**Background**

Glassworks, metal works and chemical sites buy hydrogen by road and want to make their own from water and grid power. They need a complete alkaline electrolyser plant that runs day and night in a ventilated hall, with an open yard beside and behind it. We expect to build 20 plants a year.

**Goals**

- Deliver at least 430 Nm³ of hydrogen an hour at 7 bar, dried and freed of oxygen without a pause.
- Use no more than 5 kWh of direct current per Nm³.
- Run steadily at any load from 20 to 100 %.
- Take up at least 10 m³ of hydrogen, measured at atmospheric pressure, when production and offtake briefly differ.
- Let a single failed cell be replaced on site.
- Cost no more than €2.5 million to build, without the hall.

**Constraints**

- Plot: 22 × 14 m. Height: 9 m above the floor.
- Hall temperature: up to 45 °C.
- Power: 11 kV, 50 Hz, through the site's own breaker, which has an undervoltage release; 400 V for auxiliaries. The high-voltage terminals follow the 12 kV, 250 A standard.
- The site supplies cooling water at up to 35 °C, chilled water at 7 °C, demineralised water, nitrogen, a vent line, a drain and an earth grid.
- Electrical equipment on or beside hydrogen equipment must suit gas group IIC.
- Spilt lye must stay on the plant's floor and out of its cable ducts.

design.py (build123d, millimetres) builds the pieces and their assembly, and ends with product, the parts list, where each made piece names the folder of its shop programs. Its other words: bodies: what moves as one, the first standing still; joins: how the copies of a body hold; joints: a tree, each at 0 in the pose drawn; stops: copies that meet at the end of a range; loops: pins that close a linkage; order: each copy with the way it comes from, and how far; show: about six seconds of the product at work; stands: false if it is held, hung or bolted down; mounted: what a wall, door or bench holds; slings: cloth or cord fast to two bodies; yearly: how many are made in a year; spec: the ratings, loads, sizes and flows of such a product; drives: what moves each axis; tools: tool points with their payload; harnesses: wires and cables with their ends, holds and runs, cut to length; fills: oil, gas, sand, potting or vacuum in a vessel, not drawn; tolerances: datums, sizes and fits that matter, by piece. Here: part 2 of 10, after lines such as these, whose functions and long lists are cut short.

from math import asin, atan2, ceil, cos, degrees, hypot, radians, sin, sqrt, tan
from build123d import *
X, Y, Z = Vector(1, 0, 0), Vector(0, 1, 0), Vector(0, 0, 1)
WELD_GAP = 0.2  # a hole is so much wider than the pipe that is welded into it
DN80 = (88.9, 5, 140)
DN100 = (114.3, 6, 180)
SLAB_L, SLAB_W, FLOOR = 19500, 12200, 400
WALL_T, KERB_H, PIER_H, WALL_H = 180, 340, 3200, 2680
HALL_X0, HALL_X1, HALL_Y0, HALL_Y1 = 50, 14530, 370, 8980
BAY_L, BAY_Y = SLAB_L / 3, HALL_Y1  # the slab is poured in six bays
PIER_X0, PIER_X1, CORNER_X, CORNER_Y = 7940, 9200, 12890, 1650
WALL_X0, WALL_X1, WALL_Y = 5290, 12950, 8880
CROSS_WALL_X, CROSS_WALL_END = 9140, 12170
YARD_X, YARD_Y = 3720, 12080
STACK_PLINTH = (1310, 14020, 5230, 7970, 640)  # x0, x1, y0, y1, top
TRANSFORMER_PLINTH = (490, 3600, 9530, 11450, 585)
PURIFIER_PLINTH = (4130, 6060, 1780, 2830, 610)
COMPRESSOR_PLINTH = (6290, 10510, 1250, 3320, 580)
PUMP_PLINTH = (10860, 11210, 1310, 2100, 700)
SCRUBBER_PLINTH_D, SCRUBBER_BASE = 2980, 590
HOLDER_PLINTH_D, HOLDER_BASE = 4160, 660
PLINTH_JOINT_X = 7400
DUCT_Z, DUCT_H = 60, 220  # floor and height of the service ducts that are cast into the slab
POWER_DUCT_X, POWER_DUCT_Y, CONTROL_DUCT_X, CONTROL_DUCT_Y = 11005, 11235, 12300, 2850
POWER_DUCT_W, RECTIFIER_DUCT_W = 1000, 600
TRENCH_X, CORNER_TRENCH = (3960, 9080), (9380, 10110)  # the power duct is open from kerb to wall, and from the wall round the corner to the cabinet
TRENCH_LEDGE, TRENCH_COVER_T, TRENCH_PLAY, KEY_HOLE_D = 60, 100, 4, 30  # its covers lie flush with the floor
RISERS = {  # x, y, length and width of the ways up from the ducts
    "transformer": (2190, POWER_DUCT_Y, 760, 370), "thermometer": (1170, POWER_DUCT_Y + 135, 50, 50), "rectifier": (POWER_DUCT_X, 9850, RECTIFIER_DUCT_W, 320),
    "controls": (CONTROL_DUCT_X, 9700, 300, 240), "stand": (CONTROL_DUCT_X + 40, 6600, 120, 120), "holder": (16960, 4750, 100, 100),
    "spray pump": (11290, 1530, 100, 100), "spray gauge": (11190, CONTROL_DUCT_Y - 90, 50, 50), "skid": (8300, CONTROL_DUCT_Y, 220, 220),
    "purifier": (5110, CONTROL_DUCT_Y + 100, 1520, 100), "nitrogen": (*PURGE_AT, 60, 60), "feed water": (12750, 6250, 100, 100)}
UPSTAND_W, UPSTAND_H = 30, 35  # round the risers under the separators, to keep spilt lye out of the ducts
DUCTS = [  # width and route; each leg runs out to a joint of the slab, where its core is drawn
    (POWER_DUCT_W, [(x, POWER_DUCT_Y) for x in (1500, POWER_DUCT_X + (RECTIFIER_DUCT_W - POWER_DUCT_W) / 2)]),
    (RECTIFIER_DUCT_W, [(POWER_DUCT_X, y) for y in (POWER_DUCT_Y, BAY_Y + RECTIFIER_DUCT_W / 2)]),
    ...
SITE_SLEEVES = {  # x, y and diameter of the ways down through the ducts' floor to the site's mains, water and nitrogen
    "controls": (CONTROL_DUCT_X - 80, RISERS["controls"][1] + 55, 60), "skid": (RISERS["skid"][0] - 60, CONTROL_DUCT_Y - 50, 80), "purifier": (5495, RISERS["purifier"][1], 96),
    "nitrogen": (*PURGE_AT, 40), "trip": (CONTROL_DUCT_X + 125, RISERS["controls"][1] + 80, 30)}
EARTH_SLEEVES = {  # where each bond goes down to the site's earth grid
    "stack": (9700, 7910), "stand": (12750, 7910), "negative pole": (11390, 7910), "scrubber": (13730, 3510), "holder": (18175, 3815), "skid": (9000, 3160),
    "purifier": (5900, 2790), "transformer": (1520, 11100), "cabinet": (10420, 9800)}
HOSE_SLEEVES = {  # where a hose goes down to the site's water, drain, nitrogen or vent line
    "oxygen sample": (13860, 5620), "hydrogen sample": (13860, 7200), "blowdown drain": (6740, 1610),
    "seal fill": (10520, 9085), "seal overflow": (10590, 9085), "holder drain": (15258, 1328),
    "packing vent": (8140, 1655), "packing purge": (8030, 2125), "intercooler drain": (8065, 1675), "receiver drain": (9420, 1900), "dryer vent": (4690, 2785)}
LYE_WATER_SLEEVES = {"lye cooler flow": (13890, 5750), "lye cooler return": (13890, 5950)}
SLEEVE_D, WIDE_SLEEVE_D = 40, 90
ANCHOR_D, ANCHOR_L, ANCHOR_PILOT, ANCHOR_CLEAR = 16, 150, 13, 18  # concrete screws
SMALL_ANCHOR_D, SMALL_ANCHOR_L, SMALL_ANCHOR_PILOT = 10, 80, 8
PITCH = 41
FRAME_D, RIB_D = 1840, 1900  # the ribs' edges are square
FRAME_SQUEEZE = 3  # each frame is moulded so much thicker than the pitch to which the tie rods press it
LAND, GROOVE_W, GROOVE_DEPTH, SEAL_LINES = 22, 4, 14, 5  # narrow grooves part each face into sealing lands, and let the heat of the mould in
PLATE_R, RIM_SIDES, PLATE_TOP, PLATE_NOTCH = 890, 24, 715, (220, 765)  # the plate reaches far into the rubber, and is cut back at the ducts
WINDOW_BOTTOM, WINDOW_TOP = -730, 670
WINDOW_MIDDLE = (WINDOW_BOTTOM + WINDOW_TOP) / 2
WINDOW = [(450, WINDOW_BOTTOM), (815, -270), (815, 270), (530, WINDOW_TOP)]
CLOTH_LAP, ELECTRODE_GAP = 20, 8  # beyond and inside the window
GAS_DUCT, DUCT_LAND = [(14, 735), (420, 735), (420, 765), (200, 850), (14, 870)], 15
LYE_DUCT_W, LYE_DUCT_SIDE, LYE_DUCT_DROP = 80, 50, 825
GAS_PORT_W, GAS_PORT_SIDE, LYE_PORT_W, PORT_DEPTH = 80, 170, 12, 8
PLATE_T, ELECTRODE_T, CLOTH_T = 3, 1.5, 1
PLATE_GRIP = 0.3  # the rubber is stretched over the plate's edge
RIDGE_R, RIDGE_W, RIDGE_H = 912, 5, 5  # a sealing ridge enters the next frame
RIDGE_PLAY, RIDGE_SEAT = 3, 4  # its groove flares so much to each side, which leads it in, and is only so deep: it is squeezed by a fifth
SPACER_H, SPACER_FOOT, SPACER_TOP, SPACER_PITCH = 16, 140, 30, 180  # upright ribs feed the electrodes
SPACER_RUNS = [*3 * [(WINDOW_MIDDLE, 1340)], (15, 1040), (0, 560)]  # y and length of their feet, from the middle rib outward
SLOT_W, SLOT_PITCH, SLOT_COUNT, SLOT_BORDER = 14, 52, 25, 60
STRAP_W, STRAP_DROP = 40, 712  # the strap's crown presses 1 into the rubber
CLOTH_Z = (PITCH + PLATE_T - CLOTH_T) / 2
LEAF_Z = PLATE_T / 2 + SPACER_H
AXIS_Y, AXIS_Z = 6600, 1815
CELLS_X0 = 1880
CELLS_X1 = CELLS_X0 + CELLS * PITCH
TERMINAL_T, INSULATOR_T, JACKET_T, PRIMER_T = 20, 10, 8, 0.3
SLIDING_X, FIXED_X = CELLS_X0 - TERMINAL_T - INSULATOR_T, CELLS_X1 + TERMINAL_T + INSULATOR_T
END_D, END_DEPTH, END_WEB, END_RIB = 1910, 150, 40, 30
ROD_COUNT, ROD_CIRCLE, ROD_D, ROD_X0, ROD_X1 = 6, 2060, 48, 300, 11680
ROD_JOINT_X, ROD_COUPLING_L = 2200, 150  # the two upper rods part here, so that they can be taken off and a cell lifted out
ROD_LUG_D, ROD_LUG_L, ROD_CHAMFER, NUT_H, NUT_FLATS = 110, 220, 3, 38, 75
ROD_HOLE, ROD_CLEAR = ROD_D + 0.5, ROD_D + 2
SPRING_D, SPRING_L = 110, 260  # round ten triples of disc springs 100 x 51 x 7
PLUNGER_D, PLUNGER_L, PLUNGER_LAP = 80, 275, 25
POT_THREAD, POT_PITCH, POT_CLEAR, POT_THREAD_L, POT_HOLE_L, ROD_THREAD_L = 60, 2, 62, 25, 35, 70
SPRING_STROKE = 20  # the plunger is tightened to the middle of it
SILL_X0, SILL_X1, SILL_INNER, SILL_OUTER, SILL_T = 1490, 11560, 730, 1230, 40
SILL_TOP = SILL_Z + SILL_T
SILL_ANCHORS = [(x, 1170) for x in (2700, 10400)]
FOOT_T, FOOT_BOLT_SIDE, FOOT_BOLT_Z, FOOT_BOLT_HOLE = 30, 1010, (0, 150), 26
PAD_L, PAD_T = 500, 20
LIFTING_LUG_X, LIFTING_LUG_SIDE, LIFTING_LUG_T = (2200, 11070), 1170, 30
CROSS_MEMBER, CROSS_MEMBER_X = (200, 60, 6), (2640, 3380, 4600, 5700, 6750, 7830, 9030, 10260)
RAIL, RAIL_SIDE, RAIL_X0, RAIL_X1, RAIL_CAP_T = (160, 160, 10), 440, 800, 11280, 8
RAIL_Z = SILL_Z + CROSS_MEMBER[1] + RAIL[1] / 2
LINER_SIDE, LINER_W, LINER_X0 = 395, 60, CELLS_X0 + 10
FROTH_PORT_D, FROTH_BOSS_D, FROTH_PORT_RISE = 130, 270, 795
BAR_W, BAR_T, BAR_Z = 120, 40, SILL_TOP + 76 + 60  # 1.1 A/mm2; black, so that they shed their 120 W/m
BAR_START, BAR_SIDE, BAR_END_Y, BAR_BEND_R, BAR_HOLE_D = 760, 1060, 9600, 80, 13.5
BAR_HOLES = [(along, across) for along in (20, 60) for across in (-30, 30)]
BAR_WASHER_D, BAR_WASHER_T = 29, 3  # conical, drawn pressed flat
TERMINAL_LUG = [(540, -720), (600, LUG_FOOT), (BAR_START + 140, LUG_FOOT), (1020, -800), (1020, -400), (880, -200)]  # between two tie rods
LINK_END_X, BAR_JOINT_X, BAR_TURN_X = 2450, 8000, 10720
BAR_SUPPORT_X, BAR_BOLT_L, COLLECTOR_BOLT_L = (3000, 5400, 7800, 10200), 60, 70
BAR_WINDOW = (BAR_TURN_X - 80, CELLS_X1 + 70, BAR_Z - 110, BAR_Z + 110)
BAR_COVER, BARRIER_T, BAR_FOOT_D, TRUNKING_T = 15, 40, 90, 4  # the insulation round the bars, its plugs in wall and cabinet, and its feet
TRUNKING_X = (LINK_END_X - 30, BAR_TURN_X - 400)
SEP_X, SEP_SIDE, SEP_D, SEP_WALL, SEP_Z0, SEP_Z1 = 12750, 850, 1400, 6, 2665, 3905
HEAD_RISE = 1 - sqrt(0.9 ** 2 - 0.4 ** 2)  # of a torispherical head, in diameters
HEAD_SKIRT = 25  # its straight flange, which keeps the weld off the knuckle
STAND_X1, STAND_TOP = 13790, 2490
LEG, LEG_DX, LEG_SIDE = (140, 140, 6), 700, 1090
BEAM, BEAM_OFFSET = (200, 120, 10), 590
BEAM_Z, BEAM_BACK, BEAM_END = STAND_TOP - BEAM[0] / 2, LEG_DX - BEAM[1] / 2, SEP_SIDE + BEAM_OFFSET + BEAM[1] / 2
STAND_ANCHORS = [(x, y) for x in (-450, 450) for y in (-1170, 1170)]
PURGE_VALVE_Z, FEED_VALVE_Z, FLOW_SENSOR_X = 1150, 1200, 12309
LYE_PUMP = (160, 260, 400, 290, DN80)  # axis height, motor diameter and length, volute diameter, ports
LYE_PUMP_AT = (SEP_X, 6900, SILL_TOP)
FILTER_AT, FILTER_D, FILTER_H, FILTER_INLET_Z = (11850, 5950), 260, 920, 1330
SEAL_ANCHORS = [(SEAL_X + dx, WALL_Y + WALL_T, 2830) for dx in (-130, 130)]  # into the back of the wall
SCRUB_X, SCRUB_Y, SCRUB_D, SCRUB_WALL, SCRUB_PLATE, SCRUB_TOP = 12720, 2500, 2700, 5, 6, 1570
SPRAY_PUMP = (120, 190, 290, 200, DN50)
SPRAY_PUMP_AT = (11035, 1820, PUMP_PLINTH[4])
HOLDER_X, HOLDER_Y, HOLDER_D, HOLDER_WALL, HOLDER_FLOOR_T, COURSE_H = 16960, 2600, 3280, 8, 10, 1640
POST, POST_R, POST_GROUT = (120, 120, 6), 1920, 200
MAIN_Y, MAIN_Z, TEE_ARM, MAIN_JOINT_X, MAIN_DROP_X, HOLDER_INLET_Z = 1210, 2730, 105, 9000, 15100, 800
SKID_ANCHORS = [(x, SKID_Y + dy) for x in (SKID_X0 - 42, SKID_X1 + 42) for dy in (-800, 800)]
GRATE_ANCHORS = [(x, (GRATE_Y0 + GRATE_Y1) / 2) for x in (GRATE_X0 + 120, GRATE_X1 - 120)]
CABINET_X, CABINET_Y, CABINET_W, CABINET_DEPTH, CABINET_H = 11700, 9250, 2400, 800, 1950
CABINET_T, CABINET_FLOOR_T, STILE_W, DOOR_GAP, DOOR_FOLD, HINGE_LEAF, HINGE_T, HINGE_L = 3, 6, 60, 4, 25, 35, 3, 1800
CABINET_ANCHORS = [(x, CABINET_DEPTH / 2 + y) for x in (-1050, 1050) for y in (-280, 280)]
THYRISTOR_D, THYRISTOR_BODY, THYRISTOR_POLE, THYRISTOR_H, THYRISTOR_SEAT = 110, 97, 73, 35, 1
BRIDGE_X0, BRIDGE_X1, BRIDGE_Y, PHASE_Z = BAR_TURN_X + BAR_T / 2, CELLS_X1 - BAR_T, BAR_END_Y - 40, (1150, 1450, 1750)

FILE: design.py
COLLECTOR_W, COLLECTOR_T, COLLECTOR_TOP = 200, 100, 1850
COLLECTOR_NECK = 12  # between the phases the positive collector is so thin, and lets each column find its own height
WATERWAY_D, WATERWAY_SIDE, WATERWAY_DEPTH, WATERWAY_TIP = 12, 32, 16, 45  # two drillings meet under each pole face; 20 l/min take 6 kW from each phase
HOSE_THREAD, HOSE_THREAD_L, WATER_THREAD, WATER_THREAD_L, FUSE_RISE = 16, 20, 20, 16, 30
PHASE_SINK_L, PHASE_SINK_H = BRIDGE_X1 - BRIDGE_X0 - 2 * (COLLECTOR_T + THYRISTOR_H) + 4 * THYRISTOR_SEAT, 120
CLAMP_BOLT_SIDE, CLAMP_SLEEVE_D, CLAMP_BOLT_D, FUSE_STUD_D = 70, 20, 16, 20
CLAMP_GRIP = BRIDGE_X1 - BRIDGE_X0 - COLLECTOR_T
CLAMP_THREAD_L, FUSE_THREAD_L, FUSE_W, FUSE_L, FUSE_CLAMP_REACH, FUSE_CLAMP_TILT = 50, 45, 115, 100, 150, 20
BRIDGE_POST_H, BRIDGE_POST_AT, BRIDGE_POST_STUD, COLLECTOR_THREAD_L = BAR_Z - BAR_W / 2 - FLOOR - CABINET_FLOOR_T, 65, 16, 35
CURRENT_SENSOR_AT, CURRENT_SENSOR = (BRIDGE_X1 + BAR_T / 2, 9330, BAR_Z), (140, 60, 230)
BULKHEAD_PITCH, BULKHEAD_D, BULKHEAD_REACH, BULKHEAD_L = 80, 32, 90, 760
BULKHEAD_AT = (CABINET_X - CABINET_W / 2, 9320, PHASE_Z[1])

# Control bay
PANEL_PLATE, PANEL_PLATE_Z, PANEL_PLATE_H = (1140, 300, CABINET_T), 900, 1100  # width, depth, thickness
PANEL_X0, PANEL_Y = CONTROL_DUCT_X, CABINET_Y + CABINET_T + PANEL_PLATE[1]
DIN_W, DIN_TROUGH, DIN_H, DIN_T, DIN_L = 35, 27, 7.5, 1, 1160  # top-hat rail EN 60715
POWER_RAIL_Z, WIREWAY_Z, CONTROL_RAIL_Z, LOOM_Z = 1250, 1500, 1700, 1850
WIREWAY, WIREWAY_SLOT, WIREWAY_PITCH, TERMINAL_RISE = (60, 100, 2), 14, 20, 25
FUSED_TAPS = {"heater": -40, "lye": -20, "spray": 0, "control": 20}  # places on the distribution block
GROMMET_AT, GROMMET_D, GROMMET_BORE = (CABINET_X, PANEL_Y + 4, LOOM_Z + 17), 60, 50
DEVICES = {  # place along the rail from its middle, the rail's z, width, height, depth, pitch of the terminals
    "Heater controller": (-520, POWER_RAIL_Z, 110, 110, 120, 7.5),
    "Main switch": (-410, POWER_RAIL_Z, 100, 130, 90, 22),
    "Distribution block": (-160, POWER_RAIL_Z, 260, 100, 70, 20),
    "Soft starter": (100, POWER_RAIL_Z, 120, 130, 190, 20),
    "Lye pump starter": (200, POWER_RAIL_Z, 54, 170, 165, 9),
    "Spray pump starter": (260, POWER_RAIL_Z, 54, 170, 165, 9),
    "Terminal strip": (430, POWER_RAIL_Z, 284, 60, 50, 4.2),
    "Controller": (0, CONTROL_RAIL_Z, 290, 100, 75, 5),
    "Safety relay": (220, CONTROL_RAIL_Z, 45, 100, 115, 5),
    "Power supply": (400, CONTROL_RAIL_Z, 90, 125, 115, 6)}
FIRING_BOARD, FIRING_BOARD_X, FIRING_BOARD_RISE = (200, 100, 1.6), PANEL_X0 - 380, 12
GATE_PLUGS, SUPPLY_PLUG = [(75 - 30 * k, 42) for k in range(6)], (60, -42)  # on the board
PLUG_RISE = 20  # from the board to the back of a plug
TERMINAL_Y, STRIP_PITCH = PANEL_Y + DIN_H + TERMINAL_RISE, 2 * DEVICES["Terminal strip"][5]

# Cables and hoses
HV_AMPS, HV_LEAD_D, HV_LEAD_BEND, HV_TAP_Z, HV_LEAD_X, DELTA_LINK_Y = 133, 16, 60, (900, 340), (-125, 125, 760), (370, 430)
SECONDARY_D, SECONDARY_BEND, SECONDARY_PITCH, HEAVY_BEND = 42, 170, 60, 130
SECONDARY_LAYER, GROUP_PITCH = SECONDARY_D + 2, 92  # a cable of each phase makes a group, and the groups lie apart
CABLE_TRAY, CABLE_TRAY_X = (760, 150, 2, 6900), 3600  # width, height, thickness, length
CLEAT_PITCH, CLEAT_T = 600, 30
SIGNAL_D, FIELD_BEND, WIRE_BEND, LOOM_RISE, LEAD_STEP, LEG_LANE = 6.2, 45, 15, 4.7, 150, 55
BRIDGE_HOSE, COOLER_HOSE, FEED_HOSE, MAIN_HOSE = (12, 8, 45), (20, 13, 75), (20, 13, 105), (64, 50, 250)  # outside, bore, bend radius
SPILL_HOSE, DELIVERY_HOSE = (28, 20, 105), (33, 25, 180)
EARTH_BOND, CORE_BOND = (95, 45), (16, 20)  # mm2, bend radius
LANES = {  # from the middle of the control duct
    "dryer valves": -135, "heater 1": -115, "heater 2": -95, "spill valve": -85, "heater 3": -75, "suction valve": -64, "receiver pressure": -55, "hydrogen valve": -46,
    "compressor": -25, "hydrogen level": 0, "lye flow": FLOW_SENSOR_X - CONTROL_DUCT_X, "oxygen level": 18, "lye pump": 29, "oxygen purity": 40, "hydrogen purity": 49, "hydrogen leak": 58,
    "feed valve": 67, "purge valve": 76, "spray pressure": 90, "spray pump": 110, "bell height": 130}
POWER_CABLE_D = {"site": 36, "compressor": 31.5, "lye pump": 10, "spray pump": 8, "heater 1": 8, "heater 2": 8, "heater 3": 8}
POWER_ROW, TRANSIT_H, TRANSIT_RIM = 50, 40, 20  # the power cables rise so far behind the screened ones
EXHAUST_VALVES = ("exhaust 1", "exhaust 2", "exhaust 3")  # one for each tower
FIELD_SIGNALS = (*EXHAUST_VALVES, "spill valve", "suction valve", "receiver pressure", "hydrogen valve", "hydrogen level", "lye temperature", "lye flow", "oxygen level",
                 "oxygen purity", "hydrogen purity", "hydrogen leak", "feed valve", "purge valve", "spray pressure", "bell height", "hall stop", "breaker release")
STRIP_MIDDLE = -50
STRIP_WAYS = {name: STRIP_MIDDLE + (k - (len(FIELD_SIGNALS) - 1) / 2) * STRIP_PITCH for k, name in enumerate(FIELD_SIGNALS)}


# ---------------------------------------------------------------- Features and stock shapes

ON_BASE = (Align.CENTER, Align.CENTER, Align.MIN)


def at(origin, z=Z, x=None):
    """The place of a piece whose own z and x axes point along z and x."""
    return Plane(origin=origin, x_dir=x, z_dir=z).location


def along_x(x, y, z):
    """The piece's z along +X, its y upward."""
    return at((x, y, z), X, Y)


def facing_front(x, y, z):
    """The piece's z along -Y, its y upward."""
    return at((x, y, z), -Y, X)


def facing_back(x, y, z):
    """The piece's z along +Y, its y downward."""
    return at((x, y, z), Y, X)


def polar(radius, angle, z=0):
    return Vector(radius * cos(radians(angle)), radius * sin(radians(angle)), z)


def around(count, start=0):
    return [Rot(0, 0, start + 360 * k / count) for k in range(count)]


def bolt_circle(circle, count, d, start=45):
    return [(*tuple(polar(circle / 2, start + 360 * k / count))[:2], d) for k in range(count)]


def corners(dx, dy):
    return [(sx * dx, sy * dy) for sx in (-1, 1) for sy in (-1, 1)]


def cuboid(x0, x1, y0, y1, z0, z1, mode=Mode.ADD):
    with Locations(((x0 + x1) / 2, (y0 + y1) / 2, (z0 + z1) / 2)):
        Box(abs(x1 - x0), abs(y1 - y0), abs(z1 - z0), mode=mode)


def pocket(*limits):
    cuboid(*limits, mode=Mode.SUBTRACT)


def boss(start, way, length, d, mode=Mode.ADD):
    with Locations(at(start, way)):
        Cylinder(d / 2, length, align=ON_BASE, mode=mode)


def bore(start, way, length, d):
    boss(start, way, length, d, Mode.SUBTRACT)


def blind_hole(start, way, length, d):
    """It ends in the drill's point."""
    bore(start, way, length, d)
    with Locations(at(Vector(start) + way * length, way)):
        Cone(d / 2, 0, 0.3 * d, align=ON_BASE, mode=Mode.SUBTRACT)


def drill(holes, z, depth):
    """Upright holes (x, y, d) from z upward."""
    for x, y, d in holes:
        bore((x, y, z), Z, depth, d)


def hose_coupling(mouth, way, length, d):
    """The self-sealing hose socket of a bought unit: the water passes round its poppet, which stands on a cross pin."""
    bore(mouth, way, length, d)
    boss(mouth, way, d / 2, d / 3)
    with Locations(at(Vector(mouth) + way * d / 4, way) * Rot(90, 0, 0)):
        Cylinder(d / 10, d + 2)


def clamp_union(mouth, inward, d):
    """The clamp ring behind the weld end of a bought unit, by which the unit comes out of its pipe."""
    boss(Vector(mouth) + inward * 10, inward, 18, d + 28)


def oblong(length, width):
    return [(-length / 2, -width / 2), (length / 2, -width / 2), (length / 2, width / 2), (-length / 2, width / 2)]


def plate(outline, thickness, holes=()):
    with BuildPart() as part:
        with BuildSketch():
            Polygon(*outline, align=None)
        extrude(amount=thickness, dir=Z)
        drill(holes, 0, thickness)
    return part.part


def disc(d, thickness, holes=()):
    with BuildPart() as part:
        Cylinder(d / 2, thickness, align=ON_BASE)
        drill(holes, 0, thickness)
    return part.part


def tube(d, wall, length, ports=()):
    """A tube or rolled shell on z = 0. Ports (angle, z, pipe diameter) pierce its wall."""
    with BuildPart() as part:
        Cylinder(d / 2, length, align=ON_BASE)
        bore((0, 0, 0), Z, length, d - 2 * wall)
        for angle, z, size in ports:
            bore((0, 0, z), polar(1, angle), d, size + WELD_GAP)
    return part.part


def turned(profile, holes=()):
    """A profile (r, z) revolved about z, with upright through holes."""
    heights = [z for _, z in profile]
    with BuildPart() as part:
        with BuildSketch(Plane.XZ):
            Polygon(*profile, align=None)
        revolve(axis=Axis.Z)
        drill(holes, min(heights), max(heights) - min(heights))
    return part.part


def hollow_section(section, length, start=0, end=0):
    """Rectangular tube (w along x, h along y, wall) along z; a mitred end rises by its angle toward +x."""
    w, h, wall = section
    spare = w * max(abs(tan(radians(start))), abs(tan(radians(end))))
    with BuildPart() as part:
        with BuildSketch(Plane.XY.offset(-spare)):
            Rectangle(w, h)
            Rectangle(w - 2 * wall, h - 2 * wall, mode=Mode.SUBTRACT)
        extrude(amount=length + 2 * spare)
        if spare:
            split(bisect_by=Plane((0, 0, 0), z_dir=(-tan(radians(start)), 0, 1)), keep=Keep.TOP)
            split(bisect_by=Plane((0, 0, length), z_dir=(-tan(radians(end)), 0, 1)), keep=Keep.BOTTOM)
    return part.part


def folded(line, thickness, length, radius=None):
    """Sheet folded along z: line is the middle of its thickness, radius the inside of its bends."""
    with BuildPart() as part:
        with BuildLine() as middle:
            FilletPolyline(*line, radius=(radius or 1.5 * thickness) + thickness / 2)
        with BuildSketch(Plane(origin=(*line[0], length / 2), x_dir=Z, z_dir=Vector(line[1]) - Vector(line[0]))):
            Rectangle(length, thickness)
        sweep(path=middle.line)
    return part.part


def channel_line(width, depth, thickness):
    side, back = (width - thickness) / 2, thickness / 2
    return [(-side, depth), (-side, back), (side, back), (side, depth)]


def channel(width, depth, thickness, length):
    """A folded U along z: the outside of its back on y = 0, its legs toward +y."""
    return folded(channel_line(width, depth, thickness), thickness, length)


def rolled_channel(section, length):
    """Along z: its back on y = 0, its flanges toward +y."""
    web, flange, wall = section
    with BuildPart() as part:
        with BuildSketch():
            Rectangle(web, flange, align=(Align.CENTER, Align.MIN))
            with Locations((0, wall)):
                Rectangle(web - 2 * wall, flange, align=(Align.CENTER, Align.MIN), mode=Mode.SUBTRACT)
        extrude(amount=length)
    return part.part


def pipe(route, size):
    """A bent pipe through the corners of its route; its origin is the route's first point."""
    d, wall, radius = size
    points = [Vector(p) - Vector(route[0]) for p in route]
    with BuildPart() as part:
        with BuildLine(mode=Mode.PRIVATE) as middle:
            FilletPolyline(*points, radius=radius)
        for leg in middle.edges():
            with BuildSketch(Plane(origin=leg @ 0, z_dir=leg % 0)):
                Circle(d / 2)
                Circle(d / 2 - wall, mode=Mode.SUBTRACT)
            if leg.geom_type == GeomType.LINE:
                extrude(amount=leg.length)
            else:
                revolve(axis=Axis(leg.arc_center, (leg @ 0 - leg.arc_center).cross(leg % 0)), revolution_arc=degrees(leg.length / radius))
    return part.part


def dished_head(d, wall, hole=0):
    """A torispherical head DIN 28011 on z = 0: crown radius d, knuckle radius d / 10."""
    top = HEAD_SKIRT + HEAD_RISE * d
    knuckle, crown = (0.4 * d, HEAD_SKIRT), (0, top - d)
    turn = degrees(atan2(HEAD_SKIRT - crown[1], knuckle[0]))
    with BuildPart() as part:
        with BuildSketch(Plane.XZ):
            with BuildLine():
                for inset in (0, wall):
                    CenterArc(knuckle, d / 10 - inset, 0, turn)
                    CenterArc(crown, d - inset, turn, 90 - turn)
                Polyline((d / 2 - wall, HEAD_SKIRT), (d / 2 - wall, 0), (d / 2, 0), (d / 2, HEAD_SKIRT))
                Line((0, top - wall), (0, top))
            make_face()
        revolve(axis=Axis.Z)
        if hole:
            bore((0, 0, 0), Z, d, hole + WELD_GAP)
    return part.part


def weld_elbow(d, wall, radius, angle, tangent=0):
    """A butt-weld bend that starts upward at the origin and turns toward +x."""
    with BuildPart() as part:
        with BuildSketch() as ring:
            Circle(d / 2)
            Circle(d / 2 - wall, mode=Mode.SUBTRACT)
        hinge = Axis((radius, 0, 0), Y)
        revolve(axis=hinge, revolution_arc=angle)
        if tangent:
            extrude(ring.sketch.rotate(hinge, angle), tangent)
    return part.part


def hexagon(across_flats, z, height, mode=Mode.ADD):
    with BuildSketch(Plane.XY.offset(z)) as sketch:
        RegularPolygon(across_flats / 2, 6, major_radius=False)
    extrude(sketch.sketch, height, mode=mode)


def hex_bolt(d, length, across_flats, head):
    with BuildPart() as part:
        hexagon(across_flats, 0, head)
        boss((0, 0, 0), -Z, length, d)
    return part.part


def hex_nut(d, across_flats, height):
    with BuildPart() as part:
        hexagon(across_flats, 0, height)
        bore((0, 0, 0), Z, height, d)
    return part.part


def cap_screw(d, length, key):
    with BuildPart() as part:
        boss((0, 0, 0), Z, d, 1.5 * d)
        boss((0, 0, 0), -Z, length, d)
        hexagon(key, d / 2, d / 2, Mode.SUBTRACT)
    return part.part


def open_block(d, height, pitch, opening, centre_hole=0):
    """A round grid or porous bed, with square passages on a pitch."""
    count = int(d / pitch)
    grid = [((i - (count - 1) / 2) * pitch, (j - (count - 1) / 2) * pitch) for i in range(count) for j in range(count)]
    with BuildPart() as part:
        with BuildSketch():
            Circle(d / 2)
            with Locations(*[p for p in grid if centre_hole <= hypot(*p) < d / 2 - opening]):
                Rectangle(opening, opening, mode=Mode.SUBTRACT)
            if centre_hole:
                Circle(centre_hole / 2, mode=Mode.SUBTRACT)
        extrude(amount=height)
    return part.part


# ---------------------------------------------------------------- Concrete work

def cut_risers(x0, y0, z=0):
    """Through a slab, plinth or floor plate whose origin lies at x0, y0."""
    for x, y, length, width in RISERS.values():
        with Locations((x - x0, y - y0, z)):
            Box(length, width, FLOOR, align=ON_BASE, mode=Mode.SUBTRACT)


def cut_sleeves(x0, y0):
    for sleeves, d in ((EARTH_SLEEVES, SLEEVE_D), (HOSE_SLEEVES, SLEEVE_D), (LYE_WATER_SLEEVES, WIDE_SLEEVE_D)):
        drill([(x - x0, y - y0, d) for x, y in sleeves.values()], 0, FLOOR)


def trenches(ledge, play=0):
    """The outlines of the straight trench and of the corner, each with a ledge along its sides."""
    (near, far), (x0, x1) = [[middle + s * (width / 2 + ledge - play) for s in (-1, 1)] for middle, width in ((POWER_DUCT_Y, POWER_DUCT_W), (POWER_DUCT_X, RECTIFIER_DUCT_W))]
    start, stop, wall, cabinet = TRENCH_X[0] + play, TRENCH_X[1] - play, CORNER_TRENCH[0] + play, CORNER_TRENCH[1] + play
    return [(start, near), (stop, near), (stop, far), (start, far)], [(wall, near), (x0, near), (x0, cabinet), (x1, cabinet), (x1, far), (wall, far)]


def trench_cover(outline):
    """From its first corner; lifting keys go into its four holes."""
    (x0, y0), (x1, y1) = outline[0], outline[-2]
    keys = [((x1 - x0) / 2 + dx, (y1 - y0) / 2 + dy, KEY_HOLE_D) for dx, dy in corners(0.3 * (x1 - x0), 0.3 * POWER_DUCT_W)]
    return plate([(x - x0, y - y0) for x, y in outline], TRENCH_COVER_T, keys)


def make_trench_cover():
    return trench_cover(trenches(TRENCH_LEDGE, TRENCH_PLAY)[0])


def make_corner_cover():
    return trench_cover(trenches(TRENCH_LEDGE, TRENCH_PLAY)[1])


def slab_bay(column, back):
    """One of the six bays, with the ducts that cross it."""
    x0, y0, width = column * BAY_L, BAY_Y * back, SLAB_W - BAY_Y if back else BAY_Y
    openings = [Pos(-x0, -y0, z) * plate(outline, FLOOR) for ledge, z in ((0, DUCT_Z), (TRENCH_LEDGE, FLOOR - TRENCH_COVER_T)) for outline in trenches(ledge)]
    with BuildPart() as part:
        cuboid(0, BAY_L, 0, width, 0, FLOOR)
        for size, route in DUCTS:
            for (xa, ya), (xb, yb) in zip(route, route[1:]):
                with Locations(((xa + xb) / 2 - x0, (ya + yb) / 2 - y0, DUCT_Z)):
                    Box(abs(xb - xa) + size, abs(yb - ya) + size, DUCT_H, align=ON_BASE, mode=Mode.SUBTRACT)
        for opening in openings:
            add(opening, mode=Mode.SUBTRACT)
        cut_risers(x0, y0, DUCT_Z)
        cut_sleeves(x0, y0)
        drill([(x - x0, y - y0, d) for x, y, d in SITE_SLEEVES.values()], 0, DUCT_Z)
    return part.part


def make_floor_bay():
    """The kerb round the near end of the hall is cast with it, and runs on to the back wall to keep lye off the trench cover."""
    with BuildPart() as part:
        add(slab_bay(0, back=False))
        for x1, y0, y1 in ((BAY_L, HALL_Y0, HALL_Y0 + WALL_T), (HALL_X0 + WALL_T, HALL_Y0, HALL_Y1), (WALL_X0, HALL_Y1 - WALL_T, HALL_Y1)):
            cuboid(HALL_X0, x1, y0, y1, FLOOR, FLOOR + KERB_H)
    return part.part


def make_middle_floor_bay():
    return slab_bay(1, back=False)


def make_holder_bay():
    return slab_bay(2, back=False)


def make_transformer_bay():
    """The kerb of the transformer's yard is cast with it."""
    with BuildPart() as part:
        add(slab_bay(0, back=True))
        cuboid(YARD_X, YARD_X + WALL_T, 0, YARD_Y - BAY_Y, FLOOR, FLOOR + KERB_H)
        cuboid(YARD_X, BAY_L, YARD_Y - WALL_T - BAY_Y, YARD_Y - BAY_Y, FLOOR, FLOOR + KERB_H)
    return part.part


def make_rectifier_bay():
    with BuildPart() as part:
        add(slab_bay(1, back=True))
        drill([(CABINET_X + x - BAY_L, CABINET_Y + y - BAY_Y, ANCHOR_PILOT) for x, y in CABINET_ANCHORS], FLOOR - ANCHOR_L, ANCHOR_L)
    return part.part


def make_yard_bay():
    return slab_bay(2, back=True)


def make_pier_wall():
    """With the kerbs along the front and round the far end of the hall."""
    length, back = HALL_X1 - PIER_X0, WALL_Y - HALL_Y0
    with BuildPart() as part:
        cuboid(0, length, 0, WALL_T, 0, PIER_H)
        pocket(PIER_X1 - PIER_X0, CORNER_X - PIER_X0, 0, WALL_T, KERB_H, PIER_H)
        cuboid(BAY_L - PIER_X0, 0, 0, WALL_T, 0, KERB_H)
        cuboid(length - WALL_T, length, 0, CORNER_Y - HALL_Y0, 0, PIER_H)
        cuboid(length - WALL_T, length, 0, back + WALL_T, 0, KERB_H)
        cuboid(WALL_X1 - PIER_X0, length, back, back + WALL_T, 0, KERB_H)
        bore((length, MAIN_Y - HALL_Y0, MAIN_Z - FLOOR), -X, WALL_T, DN100[0] + 6)  # for the holder's line
    return part.part


def make_back_wall():
    x0, x1, z0, z1 = BAR_WINDOW
    with BuildPart() as part:
        cuboid(0, WALL_X1 - WALL_X0, 0, WALL_T, 0, WALL_H)
        cuboid(CROSS_WALL_X - WALL_X0, CROSS_WALL_X - WALL_X0 + WALL_T, 0, CROSS_WALL_END - WALL_Y, 0, WALL_H)
        cuboid(BAY_L - WALL_X0, CROSS_WALL_X - WALL_X0, YARD_Y - WALL_T - WALL_Y, YARD_Y - WALL_Y, 0, KERB_H)
        pocket(x0 - WALL_X0, x1 - WALL_X0, 0, WALL_T, z0 - FLOOR, z1 - FLOOR)
        for x, _, z in SEAL_ANCHORS:
            bore((x - WALL_X0, WALL_T, z - FLOOR), -Y, ANCHOR_L, ANCHOR_PILOT)
    return part.part


def plinth(x0, x1, y0, y1, top, anchors=(), pilot=ANCHOR_PILOT):
    """A block from its near corner, drilled for the anchors that fall on it."""
    with BuildPart() as part:
        cuboid(0, x1 - x0, 0, y1 - y0, 0, top - FLOOR)
        chamfer(part.edges().group_by(Axis.Z)[-1], 10)
        drill([(x - x0, y - y0, pilot) for x, y in anchors if x0 < x < x1], top - FLOOR - ANCHOR_L, ANCHOR_L)
        cut_risers(x0, y0)
        cut_sleeves(x0, y0)
    return part.part


def stack_anchors():
    return [(x, AXIS_Y + s * y) for s in (-1, 1) for x, y in SILL_ANCHORS] + [(SEP_X + x, AXIS_Y + y) for x, y in STAND_ANCHORS]


def make_front_stack_plinth():
    return plinth(STACK_PLINTH[0], PLINTH_JOINT_X, *STACK_PLINTH[2:], stack_anchors())


def make_rear_stack_plinth():
    with BuildPart() as part:
        add(plinth(PLINTH_JOINT_X, *STACK_PLINTH[1:], stack_anchors()))
        with BuildSketch(Plane.XY.offset(STACK_PLINTH[4] - FLOOR)):
            for x, y, length, width in (RISERS[name] for name in ("stand", "nitrogen", "feed water")):
                with Locations((x - PLINTH_JOINT_X, y - STACK_PLINTH[2])):
                    Rectangle(length + 2 * UPSTAND_W, width + 2 * UPSTAND_W)
                    Rectangle(length, width, mode=Mode.SUBTRACT)
        extrude(amount=UPSTAND_H)
    return part.part


def make_transformer_plinth():
    return plinth(*TRANSFORMER_PLINTH)


def make_purifier_plinth():
    return plinth(*PURIFIER_PLINTH, GRATE_ANCHORS)


def make_compressor_plinth():
    return plinth(*COMPRESSOR_PLINTH, SKID_ANCHORS)


def spray_pump_anchors():
    return [(SPRAY_PUMP_AT[0] - y, SPRAY_PUMP_AT[1] + x) for x, y in pump_feet(SPRAY_PUMP)]


def make_pump_plinth():
    return plinth(*PUMP_PLINTH, spray_pump_anchors(), SMALL_ANCHOR_PILOT)


def make_scrubber_plinth():
    with BuildPart() as part:
        Cylinder(SCRUBBER_PLINTH_D / 2, SCRUBBER_BASE - FLOOR, align=ON_BASE)
        cut_sleeves(SCRUB_X, SCRUB_Y)
    return part.part


def make_holder_plinth():
    with BuildPart() as part:
        Cylinder(HOLDER_PLINTH_D / 2, HOLDER_BASE - FLOOR, align=ON_BASE)
        with Locations((0, 0, HOLDER_BASE - FLOOR - POST_GROUT)), PolarLocations(POST_R, 4):  # the posts are grouted in
            Box(POST[0] + 1, POST[1] + 1, POST_GROUT, align=ON_BASE, mode=Mode.SUBTRACT)
        cut_sleeves(HOLDER_X, HOLDER_Y)
    return part.part


def make_anchor_screw():
    return hex_bolt(ANCHOR_D, ANCHOR_L, 24, 10)


def make_small_anchor_screw():
    return hex_bolt(SMALL_ANCHOR_D, SMALL_ANCHOR_L, 16, 6.4)


# ---------------------------------------------------------------- Cells
# A cell's z runs along the stack toward the separators and its y upward; hydrogen takes the +x duct, oxygen the -x duct.

def window(grow=0):
    with BuildSketch() as sketch:
        Polygon(*WINDOW, *[(-x, y) for x, y in reversed(WINDOW)], align=None)
        if grow:
            offset(amount=grow, kind=Kind.INTERSECTION)
    return sketch.sketch


def plate_outline(play=0):
    """The bipolar plate, whose rim is the steel core of its frame. The electrodes' strap fills the small notch, and is seal-welded in it."""
    with BuildSketch() as sketch:
        RegularPolygon(PLATE_R, RIM_SIDES)
        with Locations((0, PLATE_TOP)):
            Rectangle(FRAME_D, FRAME_D, align=(Align.CENTER, Align.MIN), mode=Mode.SUBTRACT)
        for width, drop in (PLATE_NOTCH, (STRAP_W + WELD_GAP, STRAP_DROP + LEAF_Z - WELD_GAP / 2)):
            with Locations((0, -drop)):
                Rectangle(width, FRAME_D, align=(Align.CENTER, Align.MAX), mode=Mode.SUBTRACT)
        if play:
            offset(amount=play, kind=Kind.INTERSECTION)
    return sketch.sketch


def spacers(side):
    """Middle and length of the ribs, which are pressed to each side in turn: 1 toward the anode, -1 toward the cathode."""
    return [(k * SPACER_PITCH, *SPACER_RUNS[abs(k)]) for k in range(1 - len(SPACER_RUNS), len(SPACER_RUNS)) if (-1) ** k == side]


def spacer_crests():
    """The outlines on which an end electrode is welded."""
    return [[(x + dx, y + dy) for dx, dy in oblong(SPACER_TOP, length - SPACER_FOOT + SPACER_TOP)] for x, y, length in spacers(1)]


def electrode_leaf():
    """The strips between the slots cross the ribs, and are welded to each."""
    outline, field = window(-ELECTRODE_GAP), window(-SLOT_BORDER)
    with BuildSketch() as slots:
        with Locations((0, WINDOW_MIDDLE)), GridLocations(1, SLOT_PITCH, 1, SLOT_COUNT):
            Rectangle(FRAME_D, SLOT_W)
        add(field, mode=Mode.INTERSECT)
    with BuildSketch() as sketch:
        add(outline)
        with Locations((0, -STRAP_DROP + 10)):
            Rectangle(FRAME_D, 100, align=(Align.CENTER, Align.MAX), mode=Mode.SUBTRACT)
            Rectangle(STRAP_W, 10, align=(Align.CENTER, Align.MAX))
        add(slots.sketch, mode=Mode.SUBTRACT)
    return sketch.sketch


def ducts(grow=0):
    """Two gas ducts above and two lye ducts below."""
    with BuildSketch() as sketch:
        Polygon(*GAS_DUCT, align=None)
        if grow:
            offset(amount=grow, kind=Kind.INTERSECTION)
        with Locations((LYE_DUCT_SIDE, -LYE_DUCT_DROP)):
            Rectangle(LYE_DUCT_W + 2 * grow, LYE_DUCT_W + 2 * grow)
        mirror(about=Plane.YZ)
    return sketch.sketch


def ports(side, grow=0):
    """The ways from the window to the gas duct and the lye duct of one side."""
    with BuildSketch() as sketch:
        with Locations((side * GAS_PORT_SIDE, WINDOW_TOP)):
            Rectangle(GAS_PORT_W + 2 * grow, GAS_DUCT[0][1] - WINDOW_TOP, align=(Align.CENTER, Align.MIN))
        with Locations((side * LYE_DUCT_SIDE, WINDOW_BOTTOM)):
            Rectangle(LYE_PORT_W + 2 * grow, LYE_DUCT_DROP + WINDOW_BOTTOM, align=(Align.CENTER, Align.MAX))
    return sketch.sketch


def ridge(play=0):
    """Round the rim, and down the web between the hydrogen and the oxygen duct."""
    foot = PLATE_TOP + RIDGE_W - play
    with BuildSketch() as sketch:
        RegularPolygon(RIDGE_R + play, RIM_SIDES)
        RegularPolygon(RIDGE_R - RIDGE_W - play, RIM_SIDES, mode=Mode.SUBTRACT)
        with Locations((0, foot)):
            Rectangle(RIDGE_W + 2 * play, RIDGE_R - RIDGE_W / 2 - foot, align=(Align.CENTER, Align.MIN))
    return sketch.sketch


def grooved_field(land):
    """The face of a frame, less a land along each of its edges."""
    narrow = land - LAND + DUCT_LAND
    edges = [window(land), ducts(narrow), ports(-1, narrow), ports(1, narrow)]
    with BuildSketch() as sketch:
        RegularPolygon(FRAME_D / 2 - land, RIM_SIDES)
        for edge in edges:
            add(edge, mode=Mode.SUBTRACT)
    return sketch.sketch


def seal_grooves(ribbed):
    rings = [window(k * (LAND + GROOVE_W)) - window(k * (LAND + GROOVE_W) - GROOVE_W) for k in range(2, SEAL_LINES + 1)]
    field, lands = grooved_field(LAND), (grooved_field(LAND + GROOVE_W) - rings).faces().filter_by(lambda land: land.area > 4 * LAND ** 2)
    with BuildSketch() as sketch:
        if ribbed:
            RegularPolygon(FRAME_D / 2 + 3 * GROOVE_W, 3 * RIM_SIDES)
            RegularPolygon(FRAME_D / 2 + GROOVE_W, RIM_SIDES, mode=Mode.SUBTRACT)
        add(field)
        add(lands, mode=Mode.SUBTRACT)
    return sketch.sketch


def cell_frame(ribbed):
    """EPDM of 85 Shore A, moulded over the diaphragm's edge. Both faces seal with 1.7 MPa on the steel rims of the plates, which take the hoop stress and carry the weight down to the ribs."""
    thickness, grooves, seat = PITCH + FRAME_SQUEEZE, seal_grooves(ribbed), [ridge(RIDGE_PLAY), Pos(0, 0, RIDGE_SEAT) * ridge()]
    with BuildPart() as part:
        Cylinder((RIB_D if ribbed else FRAME_D) / 2, thickness, align=ON_BASE)
        extrude(Pos(0, 0, thickness) * ridge(), RIDGE_H, dir=Z)
        loft(seat, ruled=True, mode=Mode.SUBTRACT)
        for sketch, z, depth in ((window(), 0, thickness), (ducts(), 0, thickness),
                                 (window(CLOTH_LAP), CLOTH_Z, CLOTH_T), (plate_outline(-PLATE_GRIP), 0, PLATE_T),
                                 (grooves, 0, GROOVE_DEPTH), (grooves, thickness - GROOVE_DEPTH, GROOVE_DEPTH),
                                 (ports(-1), 0, PLATE_T + PORT_DEPTH), (ports(1), PITCH - PORT_DEPTH, PORT_DEPTH + FRAME_SQUEEZE)):
            extrude(Pos(0, 0, z) * sketch, depth, dir=Z, mode=Mode.SUBTRACT)
    return part.part


def make_cell_frame():
    return cell_frame(ribbed=False)


def make_ribbed_cell_frame():
    return cell_frame(ribbed=True)


def make_diaphragm():
    cloth = window(CLOTH_LAP)
    with BuildPart() as part:
        extrude(cloth, CLOTH_T)
    return part.part

def spacer(length):
    with BuildPart() as part:
        with BuildSketch():
            Rectangle(SPACER_FOOT, length)
        extrude(amount=SPACER_H, taper=degrees(atan2((SPACER_FOOT - SPACER_TOP) / 2, SPACER_H)))
    return part.part


def make_bipolar_plate():
    """Its middle plane is z = 0. The ribs are pressed from the plate, so no rivet hole can leak."""
    outline, ribs = plate_outline(), {length: spacer(length) for _, length in SPACER_RUNS}
    with BuildPart() as part:
        extrude(outline, PLATE_T / 2, both=True)
        for side in (1, -1):
            for face, mode in ((1, Mode.ADD), (-1, Mode.SUBTRACT)):
                add([at((x, y, side * face * PLATE_T / 2), Z * side, X) * ribs[length] for x, y, length in spacers(side)], mode=mode)
    return part.part


def make_electrode_pair():
    """The anode (+z) and cathode (-z) of one bipolar plate, cut as one blank and rolled over at a strap"""
    leaf = electrode_leaf()
    with BuildPart() as part:
        extrude(Pos(0, 0, LEAF_Z) * leaf, ELECTRODE_T)
        extrude(Pos(0, 0, -LEAF_Z) * leaf, -ELECTRODE_T)
        with BuildSketch(Plane.YZ):
            with Locations((-STRAP_DROP, 0)):
                Circle(LEAF_Z + ELECTRODE_T)
                Circle(LEAF_Z, mode=Mode.SUBTRACT)
                Rectangle(PITCH, PITCH, align=(Align.MIN, Align.CENTER), mode=Mode.SUBTRACT)
        extrude(amount=STRAP_W / 2, both=True)
    return part.part


def make_end_electrode():
    leaf = electrode_leaf()
    with BuildPart() as part:
        extrude(leaf, ELECTRODE_T)
    return part.part


# ---------------------------------------------------------------- End plates, tie rods, base and busbars

def stack_ports(lye_d):
    return [(s * GAS_PORT_SIDE, FROTH_PORT_RISE, FROTH_PORT_D) for s in (-1, 1)] + [(0, -LYE_DUCT_DROP, lye_d)]


def terminal_outline(grow=0):
    """A disc with the busbar's lug, which fans the current out into it."""
    with BuildSketch() as sketch:
        Polygon(*TERMINAL_LUG, align=None)
        if grow:
            offset(amount=grow)
        Circle(FRAME_D / 2 + grow)
    return sketch.sketch


def terminal_sheet(thickness, ported):
    """At the separator end one slot feeds both lye ducts."""
    outline = terminal_outline()
    with BuildPart() as part:
        with BuildSketch():
            add(outline)
            if ported:
                with Locations((0, -LYE_DUCT_DROP)):
                    SlotCenterToCenter(2 * LYE_DUCT_SIDE, LYE_DUCT_W, mode=Mode.SUBTRACT)
        extrude(amount=thickness)
        if ported:
            drill(stack_ports(LYE_DUCT_W)[:2], 0, thickness)
    return part.part


def terminal_plate(side, spacer_height):
    """A spigot locates the first frame, a groove the last."""
    with BuildPart() as part:
        add(terminal_sheet(TERMINAL_T, ported=side < 0))
        if side > 0:
            extrude(Pos(0, 0, TERMINAL_T) * plate_outline(-PLATE_GRIP), PLATE_T, dir=Z)
        else:
            extrude(ridge(RIDGE_PLAY), RIDGE_SEAT, dir=Z, mode=Mode.SUBTRACT)
        with BuildSketch(Plane.XY.offset(TERMINAL_T * (side > 0))) as crests:
            for crest in spacer_crests():
                Polygon(*crest, align=None)
        extrude(crests.sketch, spacer_height, dir=Z * side)
        drill([(BAR_START + along, BAR_Z - AXIS_Z + across, 12) for along, across in BAR_HOLES], 0, TERMINAL_T)
    return part.part


def make_anode_terminal_plate():
    return terminal_plate(1, SPACER_H + PLATE_T)


def make_cathode_terminal_plate():
    return terminal_plate(-1, SPACER_H)


def make_front_insulator():
    """Resin, cast round the live terminal plate: it covers the back, the rim, and the lug all but the seat of the link."""
    outside, inside, depth = terminal_outline(JACKET_T), terminal_outline(PRIMER_T), INSULATOR_T + TERMINAL_T
    with BuildPart() as part:
        extrude(outside, depth + JACKET_T, dir=Z)
        extrude(Pos(0, 0, INSULATOR_T) * inside, TERMINAL_T + PRIMER_T, dir=Z, mode=Mode.SUBTRACT)
        bore((0, 0, depth), Z, JACKET_T, RIB_D + 2)
        with Locations((BAR_START - 1, BAR_Z - AXIS_Z, depth)):
            Box(2 * BAR_W, BAR_W + 2, JACKET_T, align=(Align.MIN, Align.CENTER, Align.MIN), mode=Mode.SUBTRACT)
    return part.part


def make_ported_insulator():
    return terminal_sheet(INSULATOR_T, ported=True)


def end_plate(sole):
    """A ribbed wheel on two legs. z = 0 is the face toward the cells, sole the y of the feet's undersides."""
    radius, ankle = END_D / 2, sole + FOOT_T
    with BuildPart() as part:
        with BuildSketch():
            Polygon((930, -200), (620, -700), (800, ankle), (950, ankle), align=None)
            mirror(about=Plane.YZ)
            Circle(radius)
        extrude(amount=END_DEPTH)
        with BuildSketch(Plane.XY.offset(END_WEB)):
            Polygon((900, -200), (660, -710), (820, ankle + END_RIB), (920, ankle + END_RIB), align=None)
            mirror(about=Plane.YZ)
            Circle(radius, mode=Mode.SUBTRACT)
            Circle(radius - END_RIB)
            for k in range(ROD_COUNT // 2):
                Rectangle(END_D, END_RIB, rotation=k * 360 / ROD_COUNT, mode=Mode.SUBTRACT)
            Circle(50, mode=Mode.SUBTRACT)
        extrude(amount=END_DEPTH, dir=Z, mode=Mode.SUBTRACT)
        with BuildSketch():
            with PolarLocations((ROD_CIRCLE / 2 + radius - END_RIB / 2) / 2, ROD_COUNT):
                Rectangle(ROD_CIRCLE / 2 - radius + END_RIB / 2, 70)
        extrude(amount=END_DEPTH)
        with PolarLocations(ROD_CIRCLE / 2, ROD_COUNT):
            Cylinder(ROD_LUG_D / 2, ROD_LUG_L, align=ON_BASE)
        for s in (-1, 1):
            cuboid(s * 770, s * 1060, sole, ankle, -40, END_DEPTH + 40)
    return part.part


def make_sliding_end_plate():
    with BuildPart() as part:
        add(end_plate(SILL_TOP + PAD_T - AXIS_Z))
        drill(bolt_circle(ROD_CIRCLE, ROD_COUNT, POT_CLEAR, 0), 0, ROD_LUG_L - POT_HOLE_L)
        drill(bolt_circle(ROD_CIRCLE, ROD_COUNT, POT_THREAD, 0), 0, ROD_LUG_L)
    return part.part


def make_fixed_end_plate():
    sole = SILL_TOP - AXIS_Z
    with BuildPart() as part:
        add(end_plate(sole))
        for x, y, _ in stack_ports(0)[:2]:
            boss((x, y, 0), Z, END_DEPTH, FROTH_BOSS_D)
        drill(stack_ports(DN80[0] - 2 * DN80[1]), 0, END_DEPTH)
        drill(bolt_circle(ROD_CIRCLE, ROD_COUNT, ROD_CLEAR, 0), 0, ROD_LUG_L - ROD_THREAD_L)
        drill(bolt_circle(ROD_CIRCLE, ROD_COUNT, ROD_D, 0), 0, ROD_LUG_L)
        for s in (-1, 1):
            for z in FOOT_BOLT_Z:
                bore((s * FOOT_BOLT_SIDE, sole, z), Y, FOOT_T, FOOT_BOLT_HOLE)
    return part.part


def tie_rod(length):
    with BuildPart() as part:
        Cylinder(ROD_D / 2, length, align=ON_BASE)
        chamfer(part.edges().filter_by(GeomType.CIRCLE), ROD_CHAMFER)
    return part.part


def make_tie_rod():
    """M48 at both ends; the long thread at the sliding end takes up the uncompressed cells."""
    return tie_rod(ROD_X1 - ROD_X0)


def make_front_upper_rod():
    return tie_rod(ROD_JOINT_X - ROD_X0)


def make_rear_upper_rod():
    """The coupling can be run back on its front thread, which frees the front part."""
    return tie_rod(ROD_X1 - ROD_JOINT_X)


def make_rod_coupling():
    return hex_nut(ROD_D, NUT_FLATS, ROD_COUPLING_L)


def make_spring_pot():
    """It houses the disc springs; the plunger enters at z = 0."""
    with BuildPart() as part:
        boss((0, 0, 0), Z, SPRING_L, SPRING_D)
        boss((0, 0, SPRING_L), Z, POT_THREAD_L, POT_THREAD)
        bore((0, 0, 0), Z, SPRING_L + POT_THREAD_L, ROD_HOLE)
        bore((0, 0, 0), Z, PLUNGER_LAP + SPRING_STROKE / 2, PLUNGER_D + 0.2)
    return part.part


def make_spring_plunger():
    """Its hexagon end is a self-locking nut, by which the tie rod is tightened."""
    with BuildPart() as part:
        boss((0, 0, 0), Z, PLUNGER_L + PLUNGER_LAP, PLUNGER_D)
        hexagon(NUT_FLATS, -NUT_H, NUT_H)
        bore((0, 0, -NUT_H), Z, PLUNGER_L, ROD_D)
        bore((0, 0, ROD_THREAD_L - NUT_H), Z, PLUNGER_L, ROD_HOLE)
    return part.part


def make_rod_nut():
    return hex_nut(ROD_D, NUT_FLATS, NUT_H)


def make_foot_bolt():
    return hex_bolt(24, 60, 36, 15)


def make_sill():
    """From its front end and inner edge; the near sill is the same plate turned over."""
    holes = [(x, y, ANCHOR_CLEAR) for x, y in SILL_ANCHORS] + [(FIXED_X + z, FOOT_BOLT_SIDE, 24) for z in FOOT_BOLT_Z]
    length, width = SILL_X1 - SILL_X0, SILL_OUTER - SILL_INNER
    return plate([(0, 0), (length, 0), (length, width), (0, width)], SILL_T, [(x - SILL_X0, y - SILL_INNER, d) for x, y, d in holes])


def make_slide_pad():
    return plate(oblong(PAD_L, SILL_OUTER - SILL_INNER), PAD_T)


def make_lifting_lug():
    return plate([(-200, 0), (200, 0), (45, 170), (-45, 170)], LIFTING_LUG_T, [(0, 95, 50)])


def make_cross_member():
    return hollow_section(CROSS_MEMBER, 2 * SILL_INNER)


def make_cell_rail():
    return hollow_section(RAIL, RAIL_X1 - RAIL_X0)


def make_rail_cap():
    return plate(oblong(*RAIL[:2]), RAIL_CAP_T)


def make_rail_liner():
    """An insulating strip, bevelled to the tangent of the ribs and faced with PTFE: the full stack drags 52 kN against the springs' 930."""
    lean = asin(LINER_SIDE / (RIB_D / 2))
    height, step = AXIS_Z - RIB_D / 2 * cos(lean) - RAIL_Z - RAIL[1] / 2, LINER_W / 2 * tan(lean)
    return plate([(-LINER_W / 2, 0), (LINER_W / 2, 0), (LINER_W / 2, height + step), (-LINER_W / 2, height - step)], RAIL_X1 - LINER_X0)


def make_negative_busbar():
    length = BAR_END_Y - AXIS_Y - BAR_START
    return plate(oblong(length, BAR_W), BAR_T, [(s * (length / 2 - along), across, BAR_HOLE_D) for s in (-1, 1) for along, across in BAR_HOLES])


def make_positive_busbar():
    return plate(oblong(BAR_JOINT_X - LINK_END_X, BAR_W), BAR_T)


def make_positive_busbar_bend():
    run, reach = BAR_TURN_X - BAR_JOINT_X, BAR_END_Y - AXIS_Y - BAR_SIDE
    with BuildPart() as part:
        add(folded([(0, 0), (run, 0), (run, reach)], BAR_T, BAR_W, BAR_BEND_R))
        for along, across in BAR_HOLES:
            bore((run - BAR_T / 2, reach - along, BAR_W / 2 + across), X, BAR_T, BAR_HOLE_D)
    return part.part


def make_flexible_link():
    """Copper braid, which follows the sliding end of the stack."""
    reach = BAR_SIDE - BAR_START
    with BuildPart() as part:
        add(folded([(BAR_T / 2, 0), (BAR_T / 2, reach), (LINK_END_X - CELLS_X0, reach)], BAR_T, BAR_W, 120))
        for along, across in BAR_HOLES:
            bore((0, along, BAR_W / 2 + across), X, BAR_T, BAR_HOLE_D)
    return part.part


def make_busbar_trunking():
    """It clips round the positive bar at its ends and over each foot; the feet slide on the sill as the bar warms."""
    length, side, half, feet = TRUNKING_X[1] - TRUNKING_X[0], BAR_T / 2 + BAR_COVER, BAR_W / 2 + BAR_COVER, [x - TRUNKING_X[0] for x in BAR_SUPPORT_X]
    with BuildPart() as part:
        cuboid(0, length, -side, side, -half, half)
        for x in feet:
            boss((x, 0, SILL_TOP - BAR_Z), Z, BAR_Z - BAR_W / 2 - SILL_TOP, BAR_FOOT_D)
        pocket(0, length, -BAR_T / 2, BAR_T / 2, -BAR_W / 2, BAR_W / 2)
        for x0, x1 in zip([0, *feet], [*feet, length]):
            pocket(x0 + BAR_FOOT_D / 2, x1 - BAR_FOOT_D / 2, TRUNKING_T - side, side - TRUNKING_T, TRUNKING_T - half, half - TRUNKING_T)
    return part.part


def cased_bars(cover):
    """Both bars where they cross the aisle; the origin is the positive bar's corner."""
    start, negative = TRUNKING_X[1] - BAR_TURN_X, CELLS_X1 - BAR_T / 2 - BAR_TURN_X
    aisle, reach = [y - AXIS_Y - BAR_SIDE for y in (STACK_PLINTH[3], CABINET_Y + BARRIER_T / 2)]
    side, half = BAR_T / 2 + cover, BAR_W / 2 + cover
    with BuildPart() as part:
        cuboid(negative - side, negative + side, aisle, reach, -half, half)
    return [Pos(0, 0, -half) * folded([(start, 0), (0, 0), (0, reach)], 2 * side, 2 * half, BAR_BEND_R - cover), part.part]


def make_busbar_casing():
    """Resin, poured on site into shuttering round both bars. It plugs the wall and the cabinet gas-tight."""
    (x0, x1, z0, z1), outside, inside = BAR_WINDOW, cased_bars(BAR_COVER), cased_bars(0)
    with BuildPart() as part:
        for y in (WALL_Y - AXIS_Y - BAR_SIDE, CABINET_Y - BARRIER_T / 2 - AXIS_Y - BAR_SIDE):
            cuboid(x0 - BAR_TURN_X, x1 - BAR_TURN_X, y, y + BARRIER_T, z0 - BAR_Z, z1 - BAR_Z)
        add(outside)
        add(inside, mode=Mode.SUBTRACT)
    return part.part


def bar_bolt(length):
    """Its captive conical washer spreads the load on the copper, and keeps it up as the joint warms and cools. z = 0 lies on the bar."""
    with BuildPart() as part:
        with Locations((0, 0, BAR_WASHER_T)):
            add(hex_bolt(12, length, 18, 7.5))
        boss((0, 0, 0), Z, BAR_WASHER_T, BAR_WASHER_D)
    return part.part


def make_busbar_bolt():
    return bar_bolt(BAR_BOLT_L)


def make_capped_bolt():
    """For the live end of the stack: an insulating cap is pushed over its head and washer."""
    with BuildPart() as part:
        boss((0, 0, 0), Z, 16, BAR_WASHER_D + 2)
        fillet(part.edges().group_by(Axis.Z)[-1], 5)
        boss((0, 0, 0), -Z, BAR_BOLT_L - BAR_WASHER_T, 12)
    return part.part


# ---------------------------------------------------------------- Electrolyte module

def lye_pump_bolts():
    return [(LYE_PUMP_AT[0] + y, LYE_PUMP_AT[1] - x) for x, y in pump_feet(LYE_PUMP)]


def filter_bolts():
    return [(FILTER_AT[0] + s * (FILTER_D / 2 + 40), FILTER_AT[1]) for s in (-1, 1)]


def make_stand_base():
    with BuildPart() as part:
        cuboid(SILL_X1 - SEP_X, STAND_X1 - SEP_X, -SILL_OUTER, SILL_OUTER, 0, SILL_T)
        with BuildSketch():
            for y0, y1 in ((-1000, -780), (-620, -260), (-200, 200)):
                with Locations((180, (y0 + y1) / 2)):
                    RectangleRounded(1440, y1 - y0, 30)
        extrude(amount=SILL_T, mode=Mode.SUBTRACT)
        drill([(x, y, ANCHOR_CLEAR) for x, y in STAND_ANCHORS], 0, SILL_T)
        drill([(x - SEP_X, y - AXIS_Y, 12) for x, y in lye_pump_bolts() + filter_bolts()], 0, SILL_T)
    return part.part


def make_stand_leg():
    return hollow_section(LEG, STAND_TOP - BEAM[0] - SILL_TOP)


def make_stand_cross_beam():
    return rolled_channel(BEAM, 2 * BEAM_END)


def make_stand_side_beam():
    return rolled_channel(BEAM, 2 * BEAM_BACK)
